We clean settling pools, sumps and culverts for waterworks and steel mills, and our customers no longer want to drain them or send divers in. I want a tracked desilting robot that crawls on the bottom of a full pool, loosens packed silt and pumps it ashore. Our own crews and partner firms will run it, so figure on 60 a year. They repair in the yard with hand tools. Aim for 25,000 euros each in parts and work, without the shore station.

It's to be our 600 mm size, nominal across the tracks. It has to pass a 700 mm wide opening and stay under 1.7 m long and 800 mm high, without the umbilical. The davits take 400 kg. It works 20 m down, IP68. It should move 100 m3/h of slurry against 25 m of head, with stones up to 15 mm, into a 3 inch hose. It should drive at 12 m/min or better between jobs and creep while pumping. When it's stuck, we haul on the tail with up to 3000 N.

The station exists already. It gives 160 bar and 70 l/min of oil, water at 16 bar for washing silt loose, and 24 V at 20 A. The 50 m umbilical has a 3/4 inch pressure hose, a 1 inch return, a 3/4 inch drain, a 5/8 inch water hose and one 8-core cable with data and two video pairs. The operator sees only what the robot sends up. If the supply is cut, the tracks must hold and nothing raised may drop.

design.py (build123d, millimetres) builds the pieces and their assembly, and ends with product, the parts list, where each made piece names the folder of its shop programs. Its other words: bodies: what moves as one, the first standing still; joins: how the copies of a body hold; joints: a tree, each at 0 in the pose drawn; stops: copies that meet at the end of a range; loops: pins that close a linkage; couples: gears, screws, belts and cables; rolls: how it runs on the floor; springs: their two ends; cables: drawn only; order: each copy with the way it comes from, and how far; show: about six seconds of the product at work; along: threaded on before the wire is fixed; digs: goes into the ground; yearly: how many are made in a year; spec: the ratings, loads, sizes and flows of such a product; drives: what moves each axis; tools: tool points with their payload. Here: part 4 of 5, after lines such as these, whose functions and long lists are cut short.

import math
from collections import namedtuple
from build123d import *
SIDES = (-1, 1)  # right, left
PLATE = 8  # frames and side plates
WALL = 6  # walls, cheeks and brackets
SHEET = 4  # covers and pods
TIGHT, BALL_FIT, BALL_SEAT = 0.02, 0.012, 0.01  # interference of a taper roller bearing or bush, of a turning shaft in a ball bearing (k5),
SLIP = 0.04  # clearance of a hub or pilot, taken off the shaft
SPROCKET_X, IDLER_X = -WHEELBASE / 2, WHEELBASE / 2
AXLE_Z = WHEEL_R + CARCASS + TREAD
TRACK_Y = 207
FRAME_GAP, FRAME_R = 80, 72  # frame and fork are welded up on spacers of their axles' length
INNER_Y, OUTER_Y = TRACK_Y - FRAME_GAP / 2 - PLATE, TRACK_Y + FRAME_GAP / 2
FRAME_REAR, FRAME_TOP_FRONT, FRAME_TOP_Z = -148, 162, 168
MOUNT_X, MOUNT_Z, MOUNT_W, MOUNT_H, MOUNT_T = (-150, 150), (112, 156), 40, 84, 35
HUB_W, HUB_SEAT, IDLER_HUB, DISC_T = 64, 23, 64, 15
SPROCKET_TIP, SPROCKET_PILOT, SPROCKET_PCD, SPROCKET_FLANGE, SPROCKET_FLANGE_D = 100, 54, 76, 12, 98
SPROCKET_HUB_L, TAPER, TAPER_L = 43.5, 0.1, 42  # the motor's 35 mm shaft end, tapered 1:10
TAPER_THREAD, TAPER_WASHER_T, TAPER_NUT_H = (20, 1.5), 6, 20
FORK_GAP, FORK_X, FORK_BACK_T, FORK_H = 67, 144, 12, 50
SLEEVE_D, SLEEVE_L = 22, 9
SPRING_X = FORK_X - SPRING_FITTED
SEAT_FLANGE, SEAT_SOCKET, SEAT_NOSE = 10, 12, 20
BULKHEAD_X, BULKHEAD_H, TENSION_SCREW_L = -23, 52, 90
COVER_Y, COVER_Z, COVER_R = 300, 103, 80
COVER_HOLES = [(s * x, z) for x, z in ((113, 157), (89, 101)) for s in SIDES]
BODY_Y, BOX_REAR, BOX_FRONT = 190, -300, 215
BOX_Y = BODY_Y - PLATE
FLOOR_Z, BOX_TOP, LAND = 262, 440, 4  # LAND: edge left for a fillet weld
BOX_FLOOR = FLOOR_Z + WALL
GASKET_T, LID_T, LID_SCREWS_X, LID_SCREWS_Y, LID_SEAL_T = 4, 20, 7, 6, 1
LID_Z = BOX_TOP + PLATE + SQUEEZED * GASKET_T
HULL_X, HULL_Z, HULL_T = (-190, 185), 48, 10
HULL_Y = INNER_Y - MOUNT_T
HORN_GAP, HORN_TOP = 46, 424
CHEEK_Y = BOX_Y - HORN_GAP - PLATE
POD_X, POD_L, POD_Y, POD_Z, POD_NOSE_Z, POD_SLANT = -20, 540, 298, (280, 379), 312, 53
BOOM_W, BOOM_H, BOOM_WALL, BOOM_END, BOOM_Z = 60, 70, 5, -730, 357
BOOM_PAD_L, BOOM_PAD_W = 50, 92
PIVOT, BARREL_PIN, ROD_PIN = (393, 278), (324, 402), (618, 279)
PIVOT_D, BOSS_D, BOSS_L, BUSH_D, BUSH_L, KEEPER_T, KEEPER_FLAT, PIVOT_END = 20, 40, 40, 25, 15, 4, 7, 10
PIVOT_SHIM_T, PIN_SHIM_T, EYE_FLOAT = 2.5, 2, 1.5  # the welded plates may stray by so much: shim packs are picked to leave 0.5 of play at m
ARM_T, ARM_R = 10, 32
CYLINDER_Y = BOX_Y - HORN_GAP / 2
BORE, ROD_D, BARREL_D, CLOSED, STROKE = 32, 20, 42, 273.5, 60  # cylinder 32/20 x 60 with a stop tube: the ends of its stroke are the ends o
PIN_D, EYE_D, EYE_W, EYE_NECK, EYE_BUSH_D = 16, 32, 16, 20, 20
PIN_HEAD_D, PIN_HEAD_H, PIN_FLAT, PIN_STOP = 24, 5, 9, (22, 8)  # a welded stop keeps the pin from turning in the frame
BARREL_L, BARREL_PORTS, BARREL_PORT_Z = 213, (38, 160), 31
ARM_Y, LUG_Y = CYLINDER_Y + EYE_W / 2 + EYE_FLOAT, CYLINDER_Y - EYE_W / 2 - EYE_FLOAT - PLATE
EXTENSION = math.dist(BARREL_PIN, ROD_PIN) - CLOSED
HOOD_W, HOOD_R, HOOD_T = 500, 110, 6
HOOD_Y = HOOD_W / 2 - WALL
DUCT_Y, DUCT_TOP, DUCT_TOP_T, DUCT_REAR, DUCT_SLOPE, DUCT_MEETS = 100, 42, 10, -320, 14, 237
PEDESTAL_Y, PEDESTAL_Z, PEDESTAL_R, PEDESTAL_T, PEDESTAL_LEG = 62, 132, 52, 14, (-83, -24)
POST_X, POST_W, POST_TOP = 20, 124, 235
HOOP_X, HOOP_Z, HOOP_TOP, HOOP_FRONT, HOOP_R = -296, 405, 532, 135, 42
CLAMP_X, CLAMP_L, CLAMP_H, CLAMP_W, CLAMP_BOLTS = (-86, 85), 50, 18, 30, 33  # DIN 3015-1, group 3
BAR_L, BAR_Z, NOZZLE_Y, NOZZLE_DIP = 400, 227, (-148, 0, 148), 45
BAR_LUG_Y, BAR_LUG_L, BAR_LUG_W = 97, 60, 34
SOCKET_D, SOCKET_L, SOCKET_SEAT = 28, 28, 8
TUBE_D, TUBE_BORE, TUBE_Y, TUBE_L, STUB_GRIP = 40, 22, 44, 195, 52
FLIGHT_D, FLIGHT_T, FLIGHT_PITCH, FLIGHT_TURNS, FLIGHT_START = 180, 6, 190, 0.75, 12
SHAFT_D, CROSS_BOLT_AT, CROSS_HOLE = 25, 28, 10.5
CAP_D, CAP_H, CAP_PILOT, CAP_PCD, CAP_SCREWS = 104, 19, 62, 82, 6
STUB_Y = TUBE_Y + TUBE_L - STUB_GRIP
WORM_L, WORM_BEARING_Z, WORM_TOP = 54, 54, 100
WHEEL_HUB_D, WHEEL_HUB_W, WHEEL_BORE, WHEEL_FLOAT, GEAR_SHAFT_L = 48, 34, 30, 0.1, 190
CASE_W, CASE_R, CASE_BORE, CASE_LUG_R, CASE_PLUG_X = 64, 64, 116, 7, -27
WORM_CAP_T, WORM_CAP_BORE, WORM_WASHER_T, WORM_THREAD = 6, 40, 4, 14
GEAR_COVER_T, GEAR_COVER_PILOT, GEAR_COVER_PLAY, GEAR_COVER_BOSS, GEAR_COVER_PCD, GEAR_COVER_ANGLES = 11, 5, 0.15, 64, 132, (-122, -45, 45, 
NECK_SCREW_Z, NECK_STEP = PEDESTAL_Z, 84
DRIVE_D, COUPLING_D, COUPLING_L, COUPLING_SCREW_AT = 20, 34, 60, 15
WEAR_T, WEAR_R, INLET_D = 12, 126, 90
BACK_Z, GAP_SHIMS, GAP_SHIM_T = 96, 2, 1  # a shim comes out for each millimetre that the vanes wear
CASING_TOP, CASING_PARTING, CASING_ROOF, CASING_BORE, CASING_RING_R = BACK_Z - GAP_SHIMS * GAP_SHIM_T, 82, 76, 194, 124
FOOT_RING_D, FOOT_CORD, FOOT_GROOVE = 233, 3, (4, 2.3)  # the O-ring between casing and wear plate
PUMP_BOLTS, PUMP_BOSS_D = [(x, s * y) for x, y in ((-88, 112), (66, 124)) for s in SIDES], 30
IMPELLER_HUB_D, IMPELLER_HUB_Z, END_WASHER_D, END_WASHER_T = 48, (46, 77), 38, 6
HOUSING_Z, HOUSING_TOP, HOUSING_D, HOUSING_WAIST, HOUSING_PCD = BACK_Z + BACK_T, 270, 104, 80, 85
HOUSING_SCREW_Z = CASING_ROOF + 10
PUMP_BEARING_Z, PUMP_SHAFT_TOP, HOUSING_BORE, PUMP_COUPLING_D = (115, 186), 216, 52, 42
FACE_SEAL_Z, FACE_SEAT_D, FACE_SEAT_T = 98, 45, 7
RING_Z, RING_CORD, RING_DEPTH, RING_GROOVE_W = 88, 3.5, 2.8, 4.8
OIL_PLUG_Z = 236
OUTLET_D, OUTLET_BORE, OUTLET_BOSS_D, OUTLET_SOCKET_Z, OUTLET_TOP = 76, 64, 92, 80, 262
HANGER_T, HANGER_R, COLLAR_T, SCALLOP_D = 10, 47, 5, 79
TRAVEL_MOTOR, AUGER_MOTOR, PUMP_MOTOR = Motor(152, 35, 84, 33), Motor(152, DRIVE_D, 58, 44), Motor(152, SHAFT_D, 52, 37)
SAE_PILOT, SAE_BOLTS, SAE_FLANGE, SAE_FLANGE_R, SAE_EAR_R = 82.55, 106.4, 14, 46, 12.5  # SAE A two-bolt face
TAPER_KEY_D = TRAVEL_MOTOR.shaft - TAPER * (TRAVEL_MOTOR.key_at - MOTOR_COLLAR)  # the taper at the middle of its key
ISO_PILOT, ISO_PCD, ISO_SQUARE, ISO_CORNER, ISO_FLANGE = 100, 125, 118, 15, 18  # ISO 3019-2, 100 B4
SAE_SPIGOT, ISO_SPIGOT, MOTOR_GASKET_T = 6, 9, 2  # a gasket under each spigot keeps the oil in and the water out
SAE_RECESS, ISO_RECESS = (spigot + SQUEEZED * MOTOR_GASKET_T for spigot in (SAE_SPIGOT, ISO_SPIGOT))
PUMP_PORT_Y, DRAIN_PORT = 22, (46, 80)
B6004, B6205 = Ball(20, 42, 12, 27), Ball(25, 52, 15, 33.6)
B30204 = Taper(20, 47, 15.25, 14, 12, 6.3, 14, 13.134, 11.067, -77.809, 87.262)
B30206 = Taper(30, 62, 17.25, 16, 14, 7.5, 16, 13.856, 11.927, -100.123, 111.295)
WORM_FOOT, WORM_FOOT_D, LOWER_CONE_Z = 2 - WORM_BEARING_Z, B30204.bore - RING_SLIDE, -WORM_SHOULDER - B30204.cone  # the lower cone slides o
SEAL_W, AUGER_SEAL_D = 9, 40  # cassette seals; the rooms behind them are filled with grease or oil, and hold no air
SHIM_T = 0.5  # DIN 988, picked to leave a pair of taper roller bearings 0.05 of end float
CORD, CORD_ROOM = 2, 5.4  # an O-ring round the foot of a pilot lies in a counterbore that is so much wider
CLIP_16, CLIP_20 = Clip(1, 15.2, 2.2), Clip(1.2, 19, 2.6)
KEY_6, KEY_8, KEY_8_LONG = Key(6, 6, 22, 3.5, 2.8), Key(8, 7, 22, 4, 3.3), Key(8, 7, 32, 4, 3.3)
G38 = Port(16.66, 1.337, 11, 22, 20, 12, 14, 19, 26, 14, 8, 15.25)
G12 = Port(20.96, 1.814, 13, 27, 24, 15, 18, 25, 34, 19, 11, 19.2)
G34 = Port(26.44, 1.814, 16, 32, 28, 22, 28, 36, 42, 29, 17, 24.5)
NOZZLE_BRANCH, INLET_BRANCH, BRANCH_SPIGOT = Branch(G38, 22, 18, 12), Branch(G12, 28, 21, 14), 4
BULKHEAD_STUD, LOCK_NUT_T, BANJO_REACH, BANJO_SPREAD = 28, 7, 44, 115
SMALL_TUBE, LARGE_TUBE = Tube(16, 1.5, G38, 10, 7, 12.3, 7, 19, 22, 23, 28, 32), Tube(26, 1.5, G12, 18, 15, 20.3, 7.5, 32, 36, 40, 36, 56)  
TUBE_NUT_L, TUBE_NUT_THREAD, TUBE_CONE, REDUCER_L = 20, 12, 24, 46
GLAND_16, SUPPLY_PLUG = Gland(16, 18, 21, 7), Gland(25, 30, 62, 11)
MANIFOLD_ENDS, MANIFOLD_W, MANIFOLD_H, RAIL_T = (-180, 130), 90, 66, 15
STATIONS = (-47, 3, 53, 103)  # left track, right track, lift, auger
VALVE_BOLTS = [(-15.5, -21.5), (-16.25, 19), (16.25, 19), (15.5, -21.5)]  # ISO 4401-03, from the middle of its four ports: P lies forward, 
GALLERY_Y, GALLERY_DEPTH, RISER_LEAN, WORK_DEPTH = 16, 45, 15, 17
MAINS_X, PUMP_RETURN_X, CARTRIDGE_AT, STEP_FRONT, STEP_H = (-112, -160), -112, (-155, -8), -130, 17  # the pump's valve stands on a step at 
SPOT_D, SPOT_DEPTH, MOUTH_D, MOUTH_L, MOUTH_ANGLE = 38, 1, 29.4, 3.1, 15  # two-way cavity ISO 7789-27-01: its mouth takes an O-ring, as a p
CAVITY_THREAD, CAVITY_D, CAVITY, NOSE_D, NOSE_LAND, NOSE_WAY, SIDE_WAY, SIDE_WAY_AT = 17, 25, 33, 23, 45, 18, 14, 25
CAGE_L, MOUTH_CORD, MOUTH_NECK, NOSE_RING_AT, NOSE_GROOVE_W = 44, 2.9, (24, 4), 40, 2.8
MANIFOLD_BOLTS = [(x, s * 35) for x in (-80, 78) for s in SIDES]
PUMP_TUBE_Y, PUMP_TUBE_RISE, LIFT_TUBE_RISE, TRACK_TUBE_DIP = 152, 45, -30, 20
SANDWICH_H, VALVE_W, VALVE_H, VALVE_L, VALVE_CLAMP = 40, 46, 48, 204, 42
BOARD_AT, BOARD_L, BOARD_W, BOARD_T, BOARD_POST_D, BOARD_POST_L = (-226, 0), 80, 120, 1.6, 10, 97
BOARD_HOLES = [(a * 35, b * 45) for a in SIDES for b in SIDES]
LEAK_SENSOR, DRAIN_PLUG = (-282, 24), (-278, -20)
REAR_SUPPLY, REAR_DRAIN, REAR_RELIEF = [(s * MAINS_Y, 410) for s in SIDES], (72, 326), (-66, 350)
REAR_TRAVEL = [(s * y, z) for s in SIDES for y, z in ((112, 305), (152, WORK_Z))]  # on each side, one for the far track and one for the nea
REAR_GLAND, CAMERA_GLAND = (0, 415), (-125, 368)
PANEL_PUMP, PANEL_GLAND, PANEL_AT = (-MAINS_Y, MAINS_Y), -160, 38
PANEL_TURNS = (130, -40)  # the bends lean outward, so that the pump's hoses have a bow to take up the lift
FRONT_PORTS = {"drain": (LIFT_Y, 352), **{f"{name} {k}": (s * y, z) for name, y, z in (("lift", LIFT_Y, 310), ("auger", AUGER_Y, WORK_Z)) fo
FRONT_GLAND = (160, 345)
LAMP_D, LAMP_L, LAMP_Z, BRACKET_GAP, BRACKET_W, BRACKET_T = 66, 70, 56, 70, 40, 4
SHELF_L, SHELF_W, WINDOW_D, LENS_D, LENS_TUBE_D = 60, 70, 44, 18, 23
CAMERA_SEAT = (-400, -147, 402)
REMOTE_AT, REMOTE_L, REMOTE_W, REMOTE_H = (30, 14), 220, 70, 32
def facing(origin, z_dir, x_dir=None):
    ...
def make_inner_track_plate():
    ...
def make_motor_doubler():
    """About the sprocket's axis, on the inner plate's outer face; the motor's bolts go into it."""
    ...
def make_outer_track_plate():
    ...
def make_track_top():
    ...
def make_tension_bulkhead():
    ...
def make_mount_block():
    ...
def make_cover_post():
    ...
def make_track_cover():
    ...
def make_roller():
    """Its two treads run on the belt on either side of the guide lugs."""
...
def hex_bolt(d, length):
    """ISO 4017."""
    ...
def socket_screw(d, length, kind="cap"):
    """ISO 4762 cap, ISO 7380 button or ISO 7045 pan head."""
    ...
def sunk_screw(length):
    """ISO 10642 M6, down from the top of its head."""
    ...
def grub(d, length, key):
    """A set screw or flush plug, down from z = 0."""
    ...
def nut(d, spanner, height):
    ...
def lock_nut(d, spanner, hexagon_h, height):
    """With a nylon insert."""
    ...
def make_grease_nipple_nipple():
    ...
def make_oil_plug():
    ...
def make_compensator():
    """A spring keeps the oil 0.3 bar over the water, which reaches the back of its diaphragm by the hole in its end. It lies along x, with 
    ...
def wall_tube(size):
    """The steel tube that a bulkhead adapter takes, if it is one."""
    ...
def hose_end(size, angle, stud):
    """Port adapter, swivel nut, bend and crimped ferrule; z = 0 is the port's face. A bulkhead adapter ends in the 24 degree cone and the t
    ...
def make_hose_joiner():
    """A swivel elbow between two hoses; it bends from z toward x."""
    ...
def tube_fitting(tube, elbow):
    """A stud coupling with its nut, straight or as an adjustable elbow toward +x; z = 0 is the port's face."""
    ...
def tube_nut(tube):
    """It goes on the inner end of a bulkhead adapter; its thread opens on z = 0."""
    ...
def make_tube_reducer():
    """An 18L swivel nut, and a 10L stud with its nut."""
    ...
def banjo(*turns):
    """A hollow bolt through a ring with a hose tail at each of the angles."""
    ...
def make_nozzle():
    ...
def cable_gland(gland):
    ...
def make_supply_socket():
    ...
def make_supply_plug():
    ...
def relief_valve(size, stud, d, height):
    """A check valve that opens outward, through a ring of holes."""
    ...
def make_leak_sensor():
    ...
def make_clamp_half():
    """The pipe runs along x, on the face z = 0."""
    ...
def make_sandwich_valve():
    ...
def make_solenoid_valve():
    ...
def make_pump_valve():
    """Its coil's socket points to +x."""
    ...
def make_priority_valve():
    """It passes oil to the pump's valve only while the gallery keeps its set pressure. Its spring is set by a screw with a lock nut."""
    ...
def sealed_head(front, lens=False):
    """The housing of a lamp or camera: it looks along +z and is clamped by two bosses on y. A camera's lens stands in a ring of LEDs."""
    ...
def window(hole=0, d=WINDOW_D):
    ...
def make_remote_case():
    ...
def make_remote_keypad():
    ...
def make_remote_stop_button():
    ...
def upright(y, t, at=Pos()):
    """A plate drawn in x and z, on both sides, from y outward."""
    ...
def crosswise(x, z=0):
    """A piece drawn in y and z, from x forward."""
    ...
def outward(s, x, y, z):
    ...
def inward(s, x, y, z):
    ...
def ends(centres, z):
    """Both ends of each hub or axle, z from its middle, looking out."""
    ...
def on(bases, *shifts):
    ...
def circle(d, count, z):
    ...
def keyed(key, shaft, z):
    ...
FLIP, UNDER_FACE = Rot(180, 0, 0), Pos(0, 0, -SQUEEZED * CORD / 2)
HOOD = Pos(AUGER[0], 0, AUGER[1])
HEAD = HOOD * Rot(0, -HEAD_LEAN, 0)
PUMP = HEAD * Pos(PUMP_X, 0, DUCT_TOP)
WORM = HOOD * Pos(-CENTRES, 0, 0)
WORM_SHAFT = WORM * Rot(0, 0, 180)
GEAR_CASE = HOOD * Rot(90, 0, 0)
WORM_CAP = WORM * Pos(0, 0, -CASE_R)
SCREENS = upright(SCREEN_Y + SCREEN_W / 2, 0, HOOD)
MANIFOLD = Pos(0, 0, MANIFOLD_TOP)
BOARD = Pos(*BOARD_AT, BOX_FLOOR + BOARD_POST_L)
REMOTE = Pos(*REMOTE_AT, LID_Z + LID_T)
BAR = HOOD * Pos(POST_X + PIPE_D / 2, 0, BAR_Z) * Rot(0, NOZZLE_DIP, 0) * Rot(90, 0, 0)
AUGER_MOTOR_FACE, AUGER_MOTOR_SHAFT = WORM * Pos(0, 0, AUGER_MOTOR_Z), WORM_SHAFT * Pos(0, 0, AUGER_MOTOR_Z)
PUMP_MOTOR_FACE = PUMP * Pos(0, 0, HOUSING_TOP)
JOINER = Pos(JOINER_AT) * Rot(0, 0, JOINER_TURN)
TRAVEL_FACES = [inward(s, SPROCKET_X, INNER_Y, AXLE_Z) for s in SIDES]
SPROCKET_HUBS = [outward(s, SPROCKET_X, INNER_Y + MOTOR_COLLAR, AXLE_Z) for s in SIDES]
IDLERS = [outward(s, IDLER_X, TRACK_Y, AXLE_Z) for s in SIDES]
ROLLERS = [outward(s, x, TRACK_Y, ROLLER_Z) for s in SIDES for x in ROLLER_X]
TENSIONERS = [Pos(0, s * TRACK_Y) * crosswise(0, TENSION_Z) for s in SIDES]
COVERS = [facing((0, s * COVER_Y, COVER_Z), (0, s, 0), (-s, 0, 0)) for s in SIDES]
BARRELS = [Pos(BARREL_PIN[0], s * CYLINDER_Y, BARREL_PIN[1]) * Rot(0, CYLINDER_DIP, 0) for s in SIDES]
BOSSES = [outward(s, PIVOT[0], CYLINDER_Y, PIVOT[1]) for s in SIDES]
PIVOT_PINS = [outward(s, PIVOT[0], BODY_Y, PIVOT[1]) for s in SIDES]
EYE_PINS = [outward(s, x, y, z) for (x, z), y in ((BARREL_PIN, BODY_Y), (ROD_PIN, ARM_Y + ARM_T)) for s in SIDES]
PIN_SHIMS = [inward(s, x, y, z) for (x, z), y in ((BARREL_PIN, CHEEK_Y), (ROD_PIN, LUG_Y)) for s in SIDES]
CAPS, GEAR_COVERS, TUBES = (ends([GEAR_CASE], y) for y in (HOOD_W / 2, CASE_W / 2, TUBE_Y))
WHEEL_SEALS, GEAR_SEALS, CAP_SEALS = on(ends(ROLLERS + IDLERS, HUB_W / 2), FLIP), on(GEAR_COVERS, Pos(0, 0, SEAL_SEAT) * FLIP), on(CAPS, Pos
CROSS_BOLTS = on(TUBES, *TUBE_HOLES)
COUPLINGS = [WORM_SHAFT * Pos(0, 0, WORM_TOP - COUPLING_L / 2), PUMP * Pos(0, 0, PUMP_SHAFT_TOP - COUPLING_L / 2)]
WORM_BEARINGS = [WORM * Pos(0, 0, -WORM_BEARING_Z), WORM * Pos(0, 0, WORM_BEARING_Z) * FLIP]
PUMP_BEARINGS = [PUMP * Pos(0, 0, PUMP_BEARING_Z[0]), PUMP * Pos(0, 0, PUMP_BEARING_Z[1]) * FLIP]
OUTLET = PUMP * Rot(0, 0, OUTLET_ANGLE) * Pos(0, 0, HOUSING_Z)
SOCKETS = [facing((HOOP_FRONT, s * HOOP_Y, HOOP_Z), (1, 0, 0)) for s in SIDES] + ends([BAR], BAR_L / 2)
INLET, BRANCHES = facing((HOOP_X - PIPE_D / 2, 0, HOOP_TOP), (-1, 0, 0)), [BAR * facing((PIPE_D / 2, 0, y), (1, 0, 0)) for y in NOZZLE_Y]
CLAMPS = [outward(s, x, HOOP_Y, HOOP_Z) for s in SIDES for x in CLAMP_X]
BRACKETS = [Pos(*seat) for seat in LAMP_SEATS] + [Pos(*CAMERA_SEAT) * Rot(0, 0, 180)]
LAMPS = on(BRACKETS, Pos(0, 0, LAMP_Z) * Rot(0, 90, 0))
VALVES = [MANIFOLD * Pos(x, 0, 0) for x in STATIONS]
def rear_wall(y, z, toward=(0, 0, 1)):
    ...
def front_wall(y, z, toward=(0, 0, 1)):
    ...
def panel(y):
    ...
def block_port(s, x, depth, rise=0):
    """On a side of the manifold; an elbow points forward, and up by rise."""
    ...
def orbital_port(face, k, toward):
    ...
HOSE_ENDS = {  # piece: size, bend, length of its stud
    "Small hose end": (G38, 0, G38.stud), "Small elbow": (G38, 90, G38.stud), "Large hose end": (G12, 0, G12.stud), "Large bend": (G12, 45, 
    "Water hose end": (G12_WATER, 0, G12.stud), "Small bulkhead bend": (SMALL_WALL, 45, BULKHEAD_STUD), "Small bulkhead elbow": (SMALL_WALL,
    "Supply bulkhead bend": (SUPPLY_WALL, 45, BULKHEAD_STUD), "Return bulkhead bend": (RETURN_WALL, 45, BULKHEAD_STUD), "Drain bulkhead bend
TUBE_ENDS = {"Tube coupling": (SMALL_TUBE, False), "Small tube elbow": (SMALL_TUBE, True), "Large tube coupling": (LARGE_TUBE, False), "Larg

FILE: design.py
FITTINGS = {  # where it sits: piece, body, place
    "rear supply 0": ("Supply bulkhead bend", "frame", rear_wall(*REAR_SUPPLY[0], (0, 0.7, 1))),
    "rear supply 1": ("Return bulkhead bend", "frame", rear_wall(*REAR_SUPPLY[1], (0, 0.15, 1))),
    "rear drain": ("Drain bulkhead bend", "frame", rear_wall(*REAR_DRAIN)),
    **{f"rear travel {k}": ("Small bulkhead elbow", "frame", rear_wall(y, z, (0, -math.copysign((1.1, 0.25)[k % 2], y), -1))) for k, (y, z) in enumerate(REAR_TRAVEL)},
    **{f"panel pump {k}": ("Large bulkhead bend", "frame", panel(y) * Rot(0, 0, turn)) for k, (y, turn) in enumerate(zip(PANEL_PUMP, PANEL_TURNS))},
    "front drain": ("Small bulkhead elbow", "frame", front_wall(*FRONT_PORTS["drain"])),
    **{f"front lift {k}": ("Small bulkhead elbow", "frame", front_wall(*FRONT_PORTS[f"lift {k}"], toward)) for k, toward in enumerate(((0, 0, 1), (0, -1, 0)))},
    **{f"front auger {k}": ("Small bulkhead bend", "frame", front_wall(*FRONT_PORTS[f"auger {k}"], toward)) for k, toward in enumerate(((0, 0, 1), (0, -1, -0.6)))},
    **{f"block mains {k}": ("Large tube elbow", "frame", block_port(s, MAINS_X[k], GALLERY_DEPTH, 90)) for k, s in enumerate(SIDES)},
    "block pump 0": ("Large tube coupling", "frame", block_port(-1, CARTRIDGE_AT[0], SIDE_WAY_AT + SPOT_DEPTH - STEP_H)),
    "block pump 1": ("Large tube elbow", "frame", block_port(1, PUMP_RETURN_X, GALLERY_DEPTH, PUMP_TUBE_RISE)),
    **{f"block {name} {k}": ("Small tube elbow" if name == "lift" else "Tube coupling", "frame", block_port(s, x, WORK_DEPTH, LIFT_TUBE_RISE * (name == "lift")))
       for name, x in zip(("left track", "right track", "lift", "auger"), STATIONS) for k, s in enumerate(SIDES)},
    **{f"travel {2 * k + j}": ("Small elbow", "frame", orbital_port(TRAVEL_FACES[k], j, (0, s, (-0.25, 0.35)[j]))) for k, s in enumerate(SIDES) for j in range(2)},
    "auger 0": ("Small elbow", "head", orbital_port(AUGER_MOTOR_FACE, 1, (0, -1, -0.5))),
    "auger 1": ("Small hose end", "head", orbital_port(AUGER_MOTOR_FACE, 0, (0, 1, 0))),
    "pump right": ("Large elbow", "head", PUMP_MOTOR_FACE * facing((0, -PUMP_PORT_Y, PUMP_MOTOR.length), (0, 0, 1), (-2, 1, 0))),
    "pump left": ("Large bend", "head", PUMP_MOTOR_FACE * facing((0, PUMP_PORT_Y, PUMP_MOTOR.length), (0, 0, 1), (0.2, -1, 0))),
    "pump drain": ("Small elbow", "head", PUMP_MOTOR_FACE * case_ports()[1]),
    "water in": ("Water hose end", "frame", INLET * Pos(0, 0, INLET_BRANCH.length)),
    **{f"hoop {k}": ("Large hose end", "frame", SOCKETS[k] * Pos(0, 0, SOCKET_L - SOCKET_SEAT)) for k in range(2)},
    **{f"bar {k}": ("Large elbow", "head", SOCKETS[2 + k] * Pos(0, 0, SOCKET_L - SOCKET_SEAT) * Rot(0, 0, -s * (NOZZLE_DIP + 115))) for k, s in enumerate(SIDES)},
}
NUTS = {"Small": SMALL_TUBE, "Large": LARGE_TUBE}
BULKHEADS = {kind: {name: place for name, (piece, _, place) in FITTINGS.items() if "bulkhead" in piece and wall_tube(HOSE_ENDS[piece][0]) is tube} for kind, tube in NUTS.items()}
ON_STUD = Pos(0, 0, TUBE_NUT_THREAD - BULKHEAD_STUD) * FLIP
BANJO_TURNS = ((35, 10), (5, 10))  # inward from the rod's way: on the right and the left cylinder, at the rear and the front port
BANJOS = [[barrel * Pos(x, 0, BARREL_PORT_Z) * Rot(0, 0, -s * turn) for x, turn in zip(BARREL_PORTS, turns)] for s, barrel, turns in zip(SIDES, BARRELS, BANJO_TURNS)]

PLACES = {
    # chassis
    "Box floor": [Pos()],
    "Hull side": upright(HULL_Y - HULL_T, HULL_T),
    "Hull floor": [Pos(0, 0, HULL_Z)],
    "Side plate": upright(BOX_Y, PLATE),
    "Clamp pad": [outward(s, x, BOX_Y, HOOP_Z) for s in SIDES for x in CLAMP_X],
    "Inner cheek": upright(CHEEK_Y, PLATE),
    "Rear wall": [crosswise(BOX_REAR)],
    "Front wall": [Pos()],
    "Box rim": [Pos(0, 0, BOX_TOP)],
    "Pod top": upright(BODY_Y, POD_Y - SHEET - BODY_Y, Pos(POD_X, 0)),
    "Pod bottom": upright(BODY_Y, POD_Y - SHEET - BODY_Y, Pos(POD_X, 0)),
    "Pod face": upright(POD_Y - SHEET, SHEET, Pos(POD_X, 0)),
    "Tail boom": [crosswise(BOOM_END, BOOM_Z)],
    "Tail plate": upright(BOOM_W / 2, WALL),
    "Boom pad": [Pos(BOOM_END + BOOM_PAD_L / 2 + 2 * LAND, 0, BOOM_Z + BOOM_H / 2)],
    "Manifold rail": [Pos(x, 0, BOX_FLOOR) for x, _ in MANIFOLD_BOLTS[::2]],
    "Board post": [BOARD * Pos(x, y, -BOARD_POST_L) for x, y in BOARD_HOLES],
    "Lamp shelf": BRACKETS[:2],
    "Camera shelf": [Pos(*CAMERA_SEAT)],
    "Lid gasket": [Pos(0, 0, (BOX_TOP + PLATE + LID_Z - GASKET_T) / 2)],
    "Lid": [Pos(0, 0, LID_Z)],

    "Lid screw seal": [Pos(x, y, LID_Z + LID_T) for x, y in LID_HOLES],
    "Lid screw": [Pos(x, y, LID_Z + LID_T + LID_SEAL_T) for x, y in LID_HOLES],
    # track units
    "Inner track plate": upright(INNER_Y, PLATE),
    "Motor doubler": [outward(s, SPROCKET_X, INNER_Y + PLATE, AXLE_Z) for s in SIDES],
    "Outer track plate": upright(OUTER_Y, PLATE),
    "Track top": [Pos(0, s * TRACK_Y, FRAME_TOP_Z) for s in SIDES],
    "Tension bulkhead": on(TENSIONERS, Pos(0, 0, BULKHEAD_X)),
    "Mount block": [outward(s, x, HULL_Y, sum(MOUNT_Z) / 2) for s in SIDES for x in MOUNT_X],
    "Mount bolt": [inward(s, x, HULL_Y - HULL_T, z) for s in SIDES for x in MOUNT_X for z in MOUNT_Z],
    "Cover post": [outward(s, x, OUTER_Y + PLATE, z) for s in SIDES for x, z in COVER_HOLES],
    "Track cover": COVERS,
    "Cover screw": [outward(s, x, COVER_Y, z) for s in SIDES for x, z in COVER_HOLES],
    "Track belt": upright(TRACK_Y, 0, Pos(0, 0, AXLE_Z)),
    "Roller": ROLLERS,
    "Roller axle": ROLLERS,
    "Roller bolt": ends(ROLLERS, FRAME_GAP / 2 + PLATE),
    "Wheel bearing inner ring": ends(ROLLERS + IDLERS, HUB_W / 2 - HUB_SEAT),
    "Wheel bearing outer ring": ends(ROLLERS + IDLERS, HUB_W / 2 - HUB_SEAT),
    "Wheel circlip": ends(ROLLERS + IDLERS, HUB_W / 2 - HUB_SEAT + B6004.width + 0.1),
    "Wheel seal": WHEEL_SEALS,
    "Wheel seal sleeve": WHEEL_SEALS,
    "Idler hub": IDLERS,
    "Idler disc": on(IDLERS, Pos(0, 0, -DISC_T / 2)),
    "Idler axle": IDLERS,
    "Fork leg": [place for s in SIDES for place in upright(FORK_GAP / 2, WALL, Pos(0, s * TRACK_Y))],
    "Fork back": on(TENSIONERS, Pos(0, 0, FORK_X)),
    "Guide sleeve": ends(IDLERS, FORK_GAP / 2 + WALL),
    "Idler bolt": ends(IDLERS, FORK_GAP / 2 + WALL + SLEEVE_L),
    "Spring seat": on(TENSIONERS, Pos(0, 0, SPRING_X)),
    "Tension spring": on(TENSIONERS, Pos(0, 0, SPRING_X)),
    "Tension screw": on(TENSIONERS, Pos(0, 0, SPRING_X + SEAT_SOCKET - SEAT_FLANGE - TENSION_SCREW_L) * FLIP),
    "Tension nut": on(TENSIONERS, Pos(0, 0, BULKHEAD_X + DISC_T)),
    "Travel motor case": TRAVEL_FACES,
    "Travel motor shaft": TRAVEL_FACES,
    "Travel motor bolt": on(TRAVEL_FACES, *[Pos(0, s * SAE_BOLTS / 2, SAE_FLANGE) for s in SIDES]),
    "Sprocket key": on(TRAVEL_FACES, keyed(KEY_8_LONG, TAPER_KEY_D, -TRAVEL_MOTOR.key_at)),
    "Sprocket hub": SPROCKET_HUBS,
    "Sprocket": on(SPROCKET_HUBS, Pos(0, 0, SPROCKET_HUB_L - DISC_T)),
    "Sprocket bolt": on(SPROCKET_HUBS, *circle(SPROCKET_PCD, 5, SPROCKET_HUB_L)),
    "Sprocket washer": on(SPROCKET_HUBS, Pos(0, 0, SPROCKET_HUB_L)),
    "Sprocket nut": on(SPROCKET_HUBS, Pos(0, 0, SPROCKET_HUB_L + TAPER_WASHER_T)),
    # hood and lift
    "Hood shell": [HOOD],
    "Intake screen": SCREENS,
    "Screen screw": on(SCREENS, *SCREEN_HOLES),
    "Hood cheek": upright(HOOD_Y, WALL, HOOD),
    "Lift arm": upright(ARM_Y, ARM_T, HOOD),
    "Rod lug": upright(LUG_Y, PLATE, HOOD),
    "Pivot boss": BOSSES,
    "Pivot bush": ends(BOSSES, BOSS_L / 2 - BUSH_L),
    "Pivot shim": ends(BOSSES, HORN_GAP / 2 - PIVOT_SHIM_T),
    "Pivot pin": PIVOT_PINS,
    "Pin keeper": PIVOT_PINS,
    "Keeper screw": [outward(s, x, BODY_Y + KEEPER_T, z) for s in SIDES for x, z in KEEPER_SCREWS],
    "Cylinder barrel": BARRELS,
    "Cylinder rod": on(BARRELS, Pos(EXTENSION, 0, 0)),
    "Eye bush": [barrel * Pos(x, BUSH_L / 2, 0) * Rot(90, 0, 0) for x in (0, CLOSED + EXTENSION) for barrel in BARRELS],
    "Barrel pin": EYE_PINS[:2],
    "Rod pin": EYE_PINS[2:],
    "Pin stop": EYE_PINS,
    "Grease nipple": on(PIVOT_PINS, Pos(0, 0, PIVOT_END)) + on(EYE_PINS, Pos(0, 0, PIN_HEAD_H)),
    "Eye spacer": ends([outward(s, BARREL_PIN[0], CYLINDER_Y, BARREL_PIN[1]) for s in SIDES], (EYE_W + EYE_FLOAT) / 2),
    "Pin shim": PIN_SHIMS,
    "Circlip": on(PIN_SHIMS, Pos(0, 0, PIN_SHIM_T + 0.25)),
    "Banjo": BANJOS[1],
    "Double banjo": BANJOS[0],
    "Duct side": upright(DUCT_Y - HOOD_T, HOOD_T, HEAD),
    "Duct floor": [HEAD],
    "Duct top": [PUMP],
    "Pedestal leg": upright(PEDESTAL_Y, WALL, HOOD),
    "Pedestal top": [WORM * Pos(0, 0, PEDESTAL_Z)],
    "Spray post": [HOOD * crosswise(POST_X - WALL)],
    "Post guard": upright(POST_W / 2 - WALL, WALL, HOOD),
    "Spray bar": [BAR],
    "Bar lug": upright(BAR_LUG_Y, WALL, Pos(BAR.position)),
    "Nozzle": on(BRANCHES, Pos(0, 0, NOZZLE_BRANCH.length)),
    # auger
    "Gear case": [GEAR_CASE],
    "Gear cover": GEAR_COVERS,
    "Gear cover ring": on(GEAR_COVERS, UNDER_FACE),
    "Gear cover screw": on(GEAR_COVERS, *[Pos(x, y, GEAR_COVER_T) for x, y in GEAR_COVER_HOLES]),
    "Gear seal": GEAR_SEALS,
    "Gear seal sleeve": GEAR_SEALS,
    "Auger bearing inner ring": on(GEAR_COVERS, Pos(0, 0, -B6205.width)) + CAPS,
    "Auger bearing outer ring": on(GEAR_COVERS, Pos(0, 0, -B6205.width)) + CAPS,
    "Worm": [WORM_SHAFT],
    "Worm bearing cup": WORM_BEARINGS,
    "Worm bearing cone": WORM_BEARINGS,
    "Worm washer": [WORM * Pos(0, 0, LOWER_CONE_Z) * FLIP],
    "Worm screw": [WORM * Pos(0, 0, LOWER_CONE_Z - WORM_WASHER_T) * FLIP],
    "Worm cap": [WORM_CAP],
    "Worm cap ring": [WORM_CAP * FLIP * UNDER_FACE],
    "Worm cap screw": [WORM_CAP * Pos(x, y, -WORM_CAP_T) * FLIP for x, y in NECK_HOLES],
    "Worm wheel": [GEAR_CASE],
    "Gear shaft": [GEAR_CASE],
    "Wheel key": [GEAR_CASE * Rot(0, 0, turn) * keyed(KEY_8_LONG, WHEEL_BORE, 0) for turn in (0, 180)],
    "Worm shim": [WORM * Pos(0, 0, WORM_BEARING_Z)],
    "Neck ring": [WORM * Pos(0, 0, CASE_R) * UNDER_FACE],
    "Gear neck": [WORM],
    "Compensator": [WORM * COMPENSATOR_PORT],
    "Neck screw": [WORM * Pos(x, y, NECK_SCREW_Z) for x, y in NECK_HOLES],
    "Coupling": COUPLINGS[:1],
    "Coupling screw": [coupling * facing((-d / 2 - 6 + SLIP / 2, 0, COUPLING_SCREW_AT), (-1, 0, 0)) for coupling, d in zip(COUPLINGS, (DRIVE_D, SHAFT_D))],
    "Drive key": [COUPLINGS[0] * keyed(KEY_6, DRIVE_D, COUPLING_SCREW_AT), AUGER_MOTOR_SHAFT * keyed(KEY_6, DRIVE_D, -AUGER_MOTOR.key_at)],
    "Auger motor gasket": [AUGER_MOTOR_FACE * Pos(0, 0, -(SAE_SPIGOT + SAE_RECESS + MOTOR_GASKET_T) / 2)],
    "Auger motor case": [AUGER_MOTOR_FACE],
    "Auger motor shaft": [AUGER_MOTOR_SHAFT],
    "Auger motor bolt": [AUGER_MOTOR_FACE * Pos(0, s * SAE_BOLTS / 2, SAE_FLANGE) for s in SIDES],
    "Oil plug": [HOOD * Pos(CASE_PLUG_X, 0, -CASE_R) * FLIP, PUMP * facing((1 - HOUSING_D / 2, 0, OIL_PLUG_Z), (-1, 0, 0))],
    "Auger tube": TUBES,
    "Left hand flight": on(TUBES[:1], Pos(0, 0, FLIGHT_START)),
    "Right hand flight": on(TUBES[1:], Pos(0, 0, FLIGHT_START)),
    "Stub shaft": on(TUBES, Pos(0, 0, STUB_Y - TUBE_Y)),
    "Cross bolt": on(CROSS_BOLTS, Pos(0, 0, TUBE_D / 2)),
    "Cross nut": on(CROSS_BOLTS, Pos(0, 0, -TUBE_D / 2) * FLIP),
    "Bearing cap": CAPS,
    "Cap seal": CAP_SEALS,
    "Cap seal sleeve": CAP_SEALS,
    "Cap screw": on(CAPS, *circle(CAP_PCD, CAP_SCREWS, CAP_H - 5)),
    # pump
    "Wear plate": [PUMP],
    "Volute": [PUMP],
    "Foot ring": [PUMP * Pos(0, 0, WEAR_T + FOOT_GROOVE[1] / 2)],
    "Gap shim": [PUMP * Pos(0, 0, CASING_TOP + k * GAP_SHIM_T) for k in range(GAP_SHIMS)],
    "Pump bolt": [PUMP * Pos(x, y, -DUCT_TOP_T) * FLIP for x, y in PUMP_BOLTS],
    "Impeller": [PUMP],
    "Impeller key": [PUMP * keyed(KEY_8, SHAFT_D, (sum(IMPELLER_HUB_Z) + 1) / 2)],
    "End washer": [PUMP * Pos(0, 0, IMPELLER_HUB_Z[0]) * FLIP],
    "End screw": [PUMP * Pos(0, 0, IMPELLER_HUB_Z[0] - END_WASHER_T) * FLIP],
    "Back plate": [PUMP],
    "Casing ring": [PUMP * Pos(0, 0, RING_Z)],
    "Back plate bolt": [PUMP * Pos(x, y, HOUSING_Z) for x, y in BACK_BOLTS[2:]],
    "Bearing housing": [PUMP],
    "Housing ring": [PUMP * Pos(0, 0, HOUSING_Z) * FLIP * UNDER_FACE],
    "Housing screw seal": [PUMP * Pos(x, y, HOUSING_SCREW_Z) * FLIP for x, y in HOUSING_BOLTS],
    "Housing screw": [PUMP * Pos(x, y, HOUSING_SCREW_Z - LID_SEAL_T) * FLIP for x, y in HOUSING_BOLTS],
    "Pump shaft": [PUMP],
    "Pump coupling": COUPLINGS[1:],
    "Pump key": [COUPLINGS[1] * keyed(KEY_8, SHAFT_D, COUPLING_SCREW_AT), PUMP_MOTOR_FACE * keyed(KEY_8, SHAFT_D, -PUMP_MOTOR.key_at)],
    "Pump bearing cup": PUMP_BEARINGS,
    "Pump bearing cone": PUMP_BEARINGS,
    "Pump shim": [PUMP * Pos(0, 0, PUMP_BEARING_Z[0] - SHIM_T)],
    "Face seal seat": [PUMP * Pos(0, 0, FACE_SEAL_Z)],
    "Face seal rotor": [PUMP * Pos(0, 0, IMPELLER_HUB_Z[1])],
    "Pump motor gasket": [PUMP_MOTOR_FACE * Pos(0, 0, -(ISO_SPIGOT + ISO_RECESS + MOTOR_GASKET_T) / 2)],
    "Pump motor case": [PUMP_MOTOR_FACE],
    "Pump motor shaft": [PUMP_MOTOR_FACE],
    "Pump motor screw": [PUMP_MOTOR_FACE * Pos(x, y, ISO_FLANGE) for x, y in MOTOR_BOLTS],
    "Case relief valve": [PUMP_MOTOR_FACE * case_ports()[0]],
    "Hose joiner": [JOINER],
    "Outlet ring": [PUMP * Pos(*OUTLET_AT, RING_Z)],
    "Outlet hanger": [OUTLET],
    "Outlet pipe": [PUMP * Pos(*OUTLET_AT)],
    "Outlet bolt": [PUMP * Pos(x, y, HOUSING_Z + HANGER_T) for x, y in BACK_BOLTS[:2]],
    # valves, pipes and electrics
    "Manifold": [MANIFOLD],
    "Manifold screw": [MANIFOLD * Pos(x, y, -11) for x, y in MANIFOLD_BOLTS],
    "Gallery plug": [MANIFOLD * facing((x, s * GALLERY_Y, -GALLERY_DEPTH), (way, 0, 0)) for x, way in zip(MANIFOLD_ENDS, SIDES) for s in SIDES if s > 0 or way > 0],
    "Brake valve": VALVES[:2],
    "Lock valve": VALVES[2:3],
    "Relief valve": VALVES[3:],
    "Solenoid valve": on(VALVES[:2], Pos(0, 0, SANDWICH_H)),
    "Lift valve": on(VALVES[2:3], Pos(0, 0, SANDWICH_H)),
    "Auger valve": on(VALVES[3:], Pos(0, 0, SANDWICH_H)),
    "Pump valve": [MANIFOLD * CAVITIES[1]],
    "Priority valve": [MANIFOLD * CAVITIES[0]],
    "Mouth ring": [MANIFOLD * cavity * Pos(0, 0, -MOUTH_L / 2) for cavity in CAVITIES],
    "Nose ring": [MANIFOLD * cavity * Pos(0, 0, -NOSE_RING_AT) for cavity in CAVITIES],
    "Valve screw": on(VALVES, *[Pos(x, y, SANDWICH_H + VALVE_CLAMP) for x, y in VALVE_BOLTS]),
    **{piece: [place for name, _, place in FITTINGS.values() if name == piece] for piece in HOSE_ENDS | TUBE_ENDS},
    **{f"{kind} lock nut": on(BULKHEADS[kind].values(), Pos(0, 0, -WALL) * FLIP) for kind in NUTS},
    **{f"{kind} tube nut": [place * ON_STUD for name, place in BULKHEADS[kind].items() if name != "rear drain"] for kind in NUTS},
    "Tube reducer": [BULKHEADS["Large"]["rear drain"] * ON_STUD],
    "Box relief valve": [rear_wall(*REAR_RELIEF)],
    "Drain plug": [Pos(*DRAIN_PLUG, FLOOR_Z) * FLIP],
    "Leak sensor": [Pos(*LEAK_SENSOR, BOX_FLOOR)],
    "Valve board": [BOARD],
    "Board screw": [BOARD * Pos(x, y, BOARD_T) for x, y in BOARD_HOLES],
    "Supply socket": [rear_wall(*REAR_GLAND)],
    "Supply plug": [rear_wall(*REAR_GLAND)],
    "Lamp gland": [panel(PANEL_GLAND), front_wall(*FRONT_GLAND), rear_wall(*CAMERA_GLAND)],
    "Water hoop": [Pos()],
    "Pipe socket": SOCKETS,
    "Pipe branch": BRANCHES,
    "Inlet branch": [INLET],
    "Clamp half": on(CLAMPS, FLIP, Pos()),
    "Clamp screw": on(CLAMPS, *[Pos(0, s * CLAMP_BOLTS / 2, CLAMP_H) for s in SIDES]),
    "Lamp bracket": BRACKETS,
    "Bracket screw": on(BRACKETS, Pos(0, 0, BRACKET_T)),
    "Front camera housing": LAMPS[:1],
    "Front camera window": LAMPS[:1],
    "Front camera lens": LAMPS[:1],
    "Lamp housing": LAMPS[1:2],
    "Lamp glass": LAMPS[1:2],
    "Camera housing": LAMPS[2:],
    "Camera window": LAMPS[2:],
    "Camera lens": LAMPS[2:],
    "Lamp screw": on(LAMPS, *[facing((0, s * (BRACKET_GAP / 2 + BRACKET_T), 0), (0, s, 0)) for s in SIDES]),
    "Remote case": [REMOTE],
    "Remote keypad": [REMOTE],
    "Remote stop button": [REMOTE * facing((0, -REMOTE_L / 2, 15), (0, -1, 0))],
}


def placed(piece, shape):
    return [place * shape for place in PLACES[piece]]


def copies(piece, *numbers):
    return [f"{piece}-{n}" for n in numbers or range(1, len(PLACES[piece]) + 1)]


def every(*pieces):
    return [copy for piece in pieces for copy in copies(piece)]


def side_of(k, *pieces):
    """The copies on the right (0) or the left (1)."""
    return [copy for piece in pieces for n in [len(PLACES[piece]) // 2] for copy in copies(piece)[k * n:(k + 1) * n]]


def pair(piece, n):
    """The copies at both ends of hub n."""
    return copies(piece, 2 * n - 1, 2 * n)


def place_of(copy):
    piece, n = copy.rsplit("-", 1)
    return PLACES[piece][int(n) - 1]


def point(place):
    return [round(c, 3) for c in place.position]


def axis(place, sense=1, local=(0, 0, 1)):
    return [round(sense * c, 5) + 0 for c in (place * Pos(*local)).position - place.position]


if __name__ == "__main__":
    assembly = Compound(children=[
        *placed("Box floor", make_box_floor()),  # Box floor
        *placed("Hull side", make_hull_side()),  # Hull side
        *placed("Hull floor", make_hull_floor()),  # Hull floor
        *placed("Side plate", make_side_plate()),  # Side plate
        *placed("Clamp pad", make_clamp_pad()),  # Clamp pad
        *placed("Inner cheek", make_inner_cheek()),  # Inner cheek
        *placed("Rear wall", make_rear_wall()),  # Rear wall
        *placed("Front wall", make_front_wall()),  # Front wall
        *placed("Box rim", make_box_rim()),  # Box rim
        *placed("Pod top", make_pod_top()),  # Pod top
        *placed("Pod bottom", make_pod_bottom()),  # Pod bottom
        *placed("Pod face", make_pod_face()),  # Pod face
        *placed("Tail boom", make_tail_boom()),  # Tail boom
        *placed("Tail plate", make_tail_plate()),  # Tail plate
        *placed("Boom pad", make_boom_pad()),  # Boom pad
        *placed("Manifold rail", make_manifold_rail()),  # Manifold rail
        *placed("Board post", make_board_post()),  # Board post
        *placed("Lamp shelf", make_lamp_shelf()),  # Lamp shelf
        *placed("Camera shelf", make_camera_shelf()),  # Camera shelf
        *placed("Lid gasket", make_lid_gasket()),  # Lid gasket
        *placed("Lid", make_lid()),  # Lid
        *placed("Lid screw seal", flat_ring(6.7, 11, LID_SEAL_T)),  # Lid screw seal
        *placed("Lid screw", socket_screw(6, 35, "button")),  # Lid screw
        *placed("Inner track plate", make_inner_track_plate()),  # Inner track plate
        *placed("Motor doubler", make_motor_doubler()),  # Motor doubler
        *placed("Outer track plate", make_outer_track_plate()),  # Outer track plate
        *placed("Track top", make_track_top()),  # Track top
        *placed("Tension bulkhead", make_tension_bulkhead()),  # Tension bulkhead
        *placed("Mount block", make_mount_block()),  # Mount block
        *placed("Mount bolt", hex_bolt(12, 35)),  # Mount bolt
        *placed("Cover post", make_cover_post()),  # Cover post
        *placed("Track cover", make_track_cover()),  # Track cover
        *placed("Cover screw", socket_screw(8, 16, "button")),  # Cover screw
        *placed("Track belt", make_track_belt()),  # Track belt
        *placed("Roller", make_roller()),  # Roller
        *placed("Roller axle", make_roller_axle()),  # Roller axle
        *placed("Roller bolt", hex_bolt(10, 25)),  # Roller bolt
        *placed("Wheel bearing inner ring", inner_ring(B6004)),  # Wheel bearing inner ring
        *placed("Wheel bearing outer ring", outer_ring(B6004)),  # Wheel bearing outer ring
        *placed("Wheel circlip", circlip(CLIP_20)),  # Wheel circlip
        *placed("Wheel seal", shaft_seal(B6004.bore, B6004.outside)),  # Wheel seal
        *placed("Wheel seal sleeve", seal_sleeve(B6004.bore, B6004.outside)),  # Wheel seal sleeve
        *placed("Idler hub", make_idler_hub()),  # Idler hub
        *placed("Idler disc", make_idler_disc()),  # Idler disc
        *placed("Idler axle", make_idler_axle()),  # Idler axle
        *placed("Fork leg", make_fork_leg()),  # Fork leg
        *placed("Fork back", make_fork_back()),  # Fork back
        *placed("Guide sleeve", make_guide_sleeve()),  # Guide sleeve
        *placed("Idler bolt", hex_bolt(10, 35)),  # Idler bolt
        *placed("Spring seat", make_spring_seat()),  # Spring seat
        *placed("Tension spring", make_tension_spring()),  # Tension spring
        *placed("Tension screw", hex_bolt(16, TENSION_SCREW_L)),  # Tension screw
        *placed("Tension nut", nut(16, 24, 14.8)),  # Tension nut
        *placed("Travel motor case", make_travel_motor_case()),  # Travel motor case
        *placed("Travel motor shaft", make_travel_motor_shaft()),  # Travel motor shaft
        *placed("Travel motor bolt", hex_bolt(12, 35)),  # Travel motor bolt
        *placed("Sprocket key", parallel_key(KEY_8_LONG)),  # Sprocket key
        *placed("Sprocket hub", make_sprocket_hub()),  # Sprocket hub
        *placed("Sprocket", make_sprocket()),  # Sprocket
        *placed("Sprocket bolt", hex_bolt(10, 25)),  # Sprocket bolt
        *placed("Sprocket washer", flat_ring(21, 50, TAPER_WASHER_T)),  # Sprocket washer
        *placed("Sprocket nut", lock_nut(TAPER_THREAD[0], 30, 14, TAPER_NUT_H)),  # Sprocket nut
        *placed("Hood shell", make_hood_shell()),  # Hood shell
        *placed("Intake screen", make_intake_screen()),  # Intake screen
        *placed("Screen screw", sunk_screw(16)),  # Screen screw
        *placed("Hood cheek", make_hood_cheek()),  # Hood cheek
        *placed("Lift arm", make_lift_arm()),  # Lift arm
        *placed("Rod lug", make_rod_lug()),  # Rod lug
        *placed("Pivot boss", make_pivot_boss()),  # Pivot boss
        *placed("Pivot bush", ring(PIVOT_D, BUSH_D + 2 * TIGHT, BUSH_L, 0.6)),  # Pivot bush
        *placed("Pivot shim", flat_ring(PIVOT_D + 0.1, 28, PIVOT_SHIM_T)),  # Pivot shim
        *placed("Pivot pin", make_pivot_pin()),  # Pivot pin
        *placed("Pin keeper", make_pin_keeper()),  # Pin keeper
        *placed("Keeper screw", hex_bolt(6, 12)),  # Keeper screw
        *placed("Cylinder barrel", make_cylinder_barrel()),  # Cylinder barrel
        *placed("Cylinder rod", make_cylinder_rod()),  # Cylinder rod
        *placed("Eye bush", ring(PIN_D, EYE_BUSH_D, BUSH_L, 0.5)),  # Eye bush
        *placed("Barrel pin", make_barrel_pin()),  # Barrel pin
        *placed("Rod pin", make_rod_pin()),  # Rod pin
        *placed("Pin stop", make_pin_stop()),  # Pin stop
        *placed("Grease nipple", make_grease_nipple_nipple()),  # Grease nipple
        *placed("Eye spacer", make_eye_spacer()),  # Eye spacer
        *placed("Pin shim", flat_ring(PIN_D + 0.1, 22, PIN_SHIM_T)),  # Pin shim
        *placed("Circlip", circlip(CLIP_16)),  # Circlip

        *placed("Banjo", banjo(0)),  # Banjo
        *placed("Double banjo", banjo(0, BANJO_SPREAD)),  # Double banjo
        *placed("Duct side", make_duct_side()),  # Duct side
        *placed("Duct floor", make_duct_floor()),  # Duct floor
        *placed("Duct top", make_duct_top()),  # Duct top
        *placed("Pedestal leg", make_pedestal_leg()),  # Pedestal leg
        *placed("Pedestal top", make_pedestal_top()),  # Pedestal top
        *placed("Spray post", make_spray_post()),  # Spray post
        *placed("Post guard", make_post_guard()),  # Post guard
        *placed("Spray bar", make_spray_bar()),  # Spray bar
        *placed("Bar lug", make_bar_lug()),  # Bar lug
        *placed("Nozzle", make_nozzle()),  # Nozzle
        *placed("Gear case", make_gear_case()),  # Gear case
        *placed("Gear cover", make_gear_cover()),  # Gear cover
        *placed("Gear cover ring", o_ring(CASE_BORE, CORD)),  # Gear cover ring
        *placed("Gear cover screw", hex_bolt(6, 20)),  # Gear cover screw
        *placed("Gear seal", shaft_seal(B6205.bore, AUGER_SEAL_D, oil=True)),  # Gear seal
        *placed("Gear seal sleeve", seal_sleeve(B6205.bore, AUGER_SEAL_D)),  # Gear seal sleeve
        *placed("Auger bearing inner ring", inner_ring(B6205)),  # Auger bearing inner ring
        *placed("Auger bearing outer ring", outer_ring(B6205)),  # Auger bearing outer ring
        *placed("Worm", make_worm()),  # Worm
        *placed("Worm bearing cup", taper_cup(B30204)),  # Worm bearing cup
        *placed("Worm bearing cone", taper_cone(B30204)),  # Worm bearing cone
        *placed("Worm washer", flat_ring(8.4, 23, WORM_WASHER_T)),  # Worm washer
        *placed("Worm screw", hex_bolt(8, 16)),  # Worm screw
        *placed("Worm cap", make_worm_cap()),  # Worm cap
        *placed("Worm cap ring", o_ring(B30204.outside, CORD)),  # Worm cap ring
        *placed("Worm cap screw", sunk_screw(16)),  # Worm cap screw
        *placed("Worm wheel", make_worm_wheel()),  # Worm wheel
        *placed("Gear shaft", make_gear_shaft()),  # Gear shaft
        *placed("Wheel key", parallel_key(KEY_8_LONG)),  # Wheel key
        *placed("Worm shim", flat_ring(37, B30204.outside - 0.1, SHIM_T)),  # Worm shim
        *placed("Neck ring", o_ring(B30204.outside, CORD)),  # Neck ring
        *placed("Gear neck", make_gear_neck()),  # Gear neck
        *placed("Compensator", make_compensator()),  # Compensator
        *placed("Neck screw", socket_screw(6, 80)),  # Neck screw
        *placed("Coupling", make_coupling()),  # Coupling
        *placed("Coupling screw", grub(6, 6, 3)),  # Coupling screw
        *placed("Drive key", parallel_key(KEY_6)),  # Drive key
        *placed("Auger motor gasket", make_auger_motor_gasket()),  # Auger motor gasket
        *placed("Auger motor case", make_auger_motor_case()),  # Auger motor case
        *placed("Auger motor shaft", make_auger_motor_shaft()),  # Auger motor shaft
        *placed("Auger motor bolt", hex_bolt(12, 55)),  # Auger motor bolt
        *placed("Oil plug", make_oil_plug()),  # Oil plug
        *placed("Auger tube", make_auger_tube()),  # Auger tube
        *placed("Left hand flight", make_left_hand_flight()),  # Left hand flight
        *placed("Right hand flight", make_right_hand_flight()),  # Right hand flight
        *placed("Stub shaft", make_stub_shaft()),  # Stub shaft
        *placed("Cross bolt", hex_bolt(10, 55)),  # Cross bolt
        *placed("Cross nut", lock_nut(10, 16, 8.4, 11.4)),  # Cross nut
        *placed("Bearing cap", make_bearing_cap()),  # Bearing cap
        *placed("Cap seal", shaft_seal(B6205.bore, B6205.outside)),  # Cap seal
        *placed("Cap seal sleeve", seal_sleeve(B6205.bore, B6205.outside)),  # Cap seal sleeve
        *placed("Cap screw", socket_screw(6, 20)),  # Cap screw
        *placed("Wear plate", make_wear_plate()),  # Wear plate
        *placed("Volute", make_volute()),  # Volute
        *placed("Foot ring", o_ring(FOOT_RING_D - FOOT_CORD, FOOT_CORD)),  # Foot ring
        *placed("Gap shim", make_gap_shim()),  # Gap shim
        *placed("Pump bolt", hex_bolt(10, 50)),  # Pump bolt
        *placed("Impeller", make_impeller()),  # Impeller
        *placed("Impeller key", parallel_key(KEY_8)),  # Impeller key
        *placed("End washer", make_end_washer()),  # End washer
        *placed("End screw", hex_bolt(8, 25)),  # End screw
        *placed("Back plate", make_back_plate()),  # Back plate
        *placed("Casing ring", spigot_ring(CASING_BORE)),  # Casing ring
        *placed("Back plate bolt", hex_bolt(8, 25)),  # Back plate bolt
        *placed("Bearing housing", make_bearing_housing()),  # Bearing housing
        *placed("Housing ring", o_ring(B30206.outside, CORD)),  # Housing ring
        *placed("Housing screw seal", flat_ring(8.7, 14, LID_SEAL_T)),  # Housing screw seal
        *placed("Housing screw", socket_screw(8, 35)),  # Housing screw
        *placed("Pump shaft", make_pump_shaft()),  # Pump shaft
        *placed("Pump coupling", make_pump_coupling()),  # Pump coupling
        *placed("Pump key", parallel_key(KEY_8)),  # Pump key
        *placed("Pump bearing cup", taper_cup(B30206)),  # Pump bearing cup
        *placed("Pump bearing cone", taper_cone(B30206)),  # Pump bearing cone
        *placed("Pump shim", flat_ring(50, B30206.outside - 0.1, SHIM_T)),  # Pump shim
        *placed("Face seal seat", ring(32, FACE_SEAT_D, FACE_SEAT_T)),  # Face seal seat
        *placed("Face seal rotor", make_face_seal_rotor()),  # Face seal rotor
        *placed("Pump motor gasket", make_pump_motor_gasket()),  # Pump motor gasket
        *placed("Pump motor case", make_pump_motor_case()),  # Pump motor case
        *placed("Pump motor shaft", make_pump_motor_shaft()),  # Pump motor shaft
        *placed("Pump motor screw", socket_screw(10, 35)),  # Pump motor screw
        *placed("Case relief valve", relief_valve(G38, G38.stud, 20, 18)),  # Case relief valve
        *placed("Hose joiner", make_hose_joiner()),  # Hose joiner
        *placed("Outlet ring", spigot_ring(OUTLET_D)),  # Outlet ring
        *placed("Outlet hanger", make_outlet_hanger()),  # Outlet hanger
        *placed("Outlet pipe", make_outlet_pipe()),  # Outlet pipe
        *placed("Outlet bolt", hex_bolt(8, 35)),  # Outlet bolt
        *placed("Manifold", make_manifold()),  # Manifold
        *placed("Manifold screw", socket_screw(8, 65)),  # Manifold screw
        *placed("Gallery plug", grub(G12.thread, G12.stud, 10)),  # Gallery plug
        *placed("Brake valve", make_sandwich_valve()),  # Brake valve
        *placed("Lock valve", make_sandwich_valve()),  # Lock valve
        *placed("Relief valve", make_sandwich_valve()),  # Relief valve
        *placed("Solenoid valve", make_solenoid_valve()),  # Solenoid valve
        *placed("Lift valve", make_solenoid_valve()),  # Lift valve
        *placed("Auger valve", make_solenoid_valve()),  # Auger valve
        *placed("Pump valve", make_pump_valve()),  # Pump valve
        *placed("Priority valve", make_priority_valve()),  # Priority valve
        *placed("Mouth ring", o_ring(23.6, MOUTH_CORD)),  # Mouth ring
        *placed("Nose ring", o_ring(19.5, CORD)),  # Nose ring
        *placed("Valve screw", socket_screw(5, 90)),  # Valve screw
        *placed("Small hose end", hose_end(*HOSE_ENDS["Small hose end"])),  # Small hose end
        *placed("Small elbow", hose_end(*HOSE_ENDS["Small elbow"])),  # Small elbow
        *placed("Large hose end", hose_end(*HOSE_ENDS["Large hose end"])),  # Large hose end
        *placed("Large bend", hose_end(*HOSE_ENDS["Large bend"])),  # Large bend
        *placed("Large elbow", hose_end(*HOSE_ENDS["Large elbow"])),  # Large elbow
        *placed("Water hose end", hose_end(*HOSE_ENDS["Water hose end"])),  # Water hose end
        *placed("Small bulkhead bend", hose_end(*HOSE_ENDS["Small bulkhead bend"])),  # Small bulkhead bend
        *placed("Small bulkhead elbow", hose_end(*HOSE_ENDS["Small bulkhead elbow"])),  # Small bulkhead elbow
        *placed("Large bulkhead bend", hose_end(*HOSE_ENDS["Large bulkhead bend"])),  # Large bulkhead bend
        *placed("Supply bulkhead bend", hose_end(*HOSE_ENDS["Supply bulkhead bend"])),  # Supply bulkhead bend
        *placed("Return bulkhead bend", hose_end(*HOSE_ENDS["Return bulkhead bend"])),  # Return bulkhead bend
        *placed("Drain bulkhead bend", hose_end(*HOSE_ENDS["Drain bulkhead bend"])),  # Drain bulkhead bend
        *placed("Tube coupling", tube_fitting(*TUBE_ENDS["Tube coupling"])),  # Tube coupling
        *placed("Small tube elbow", tube_fitting(*TUBE_ENDS["Small tube elbow"])),  # Small tube elbow
        *placed("Large tube coupling", tube_fitting(*TUBE_ENDS["Large tube coupling"])),  # Large tube coupling
        *placed("Large tube elbow", tube_fitting(*TUBE_ENDS["Large tube elbow"])),  # Large tube elbow
        *placed("Small lock nut", nut(SMALL_TUBE.thread, SMALL_TUBE.lock, LOCK_NUT_T)),  # Small lock nut
        *placed("Large lock nut", nut(LARGE_TUBE.thread, LARGE_TUBE.lock, LOCK_NUT_T)),  # Large lock nut
        *placed("Small tube nut", tube_nut(SMALL_TUBE)),  # Small tube nut
        *placed("Large tube nut", tube_nut(LARGE_TUBE)),  # Large tube nut
        *placed("Tube reducer", make_tube_reducer()),  # Tube reducer
        *placed("Box relief valve", relief_valve(G34, WALL, 30, 27)),  # Box relief valve
        *placed("Drain plug", make_oil_plug()),  # Drain plug
        *placed("Leak sensor", make_leak_sensor()),  # Leak sensor
        *placed("Valve board", make_valve_board()),  # Valve board
        *placed("Board screw", socket_screw(3, 6, "pan")),  # Board screw
        *placed("Supply socket", make_supply_socket()),  # Supply socket
        *placed("Supply plug", make_supply_plug()),  # Supply plug
        *placed("Lamp gland", cable_gland(GLAND_16)),  # Lamp gland
        *placed("Water hoop", make_water_hoop()),  # Water hoop
        *placed("Pipe socket", make_pipe_socket()),  # Pipe socket
        *placed("Pipe branch", make_pipe_branch()),  # Pipe branch
        *placed("Inlet branch", make_inlet_branch()),  # Inlet branch
        *placed("Clamp half", make_clamp_half()),  # Clamp half
        *placed("Clamp screw", hex_bolt(6, 45)),  # Clamp screw
        *placed("Lamp bracket", make_lamp_bracket()),  # Lamp bracket
        *placed("Bracket screw", hex_bolt(8, 12)),  # Bracket screw
        *placed("Front camera housing", sealed_head(LAMP_D, lens=True)),  # Front camera housing
        *placed("Front camera window", window(LENS_TUBE_D)),  # Front camera window
        *placed("Front camera lens", window(d=LENS_D)),  # Front camera lens
        *placed("Lamp housing", sealed_head(LAMP_D)),  # Lamp housing
        *placed("Lamp glass", window()),  # Lamp glass
        *placed("Camera housing", sealed_head(LAMP_D + 14, lens=True)),  # Camera housing
        *placed("Camera window", window(LENS_TUBE_D)),  # Camera window
        *placed("Camera lens", window(d=LENS_D)),  # Camera lens
        *placed("Lamp screw", hex_bolt(6, 12)),  # Lamp screw
        *placed("Remote case", make_remote_case()),  # Remote case
        *placed("Remote keypad", make_remote_keypad()),  # Remote keypad
        *placed("Remote stop button", make_remote_stop_button()),  # Remote stop button
    ])

# ---------------------------------------------------------------- pieces

GREEN, YELLOW, BLUE, GREY = "#0b8a5c paint", "#c8c814 paint", "#1479e0 paint", "#85868a paint"
S235, S355, C45, CRMO = "mild steel S235", "structural steel S355", "steel C45", "alloy steel 42CrMo4"
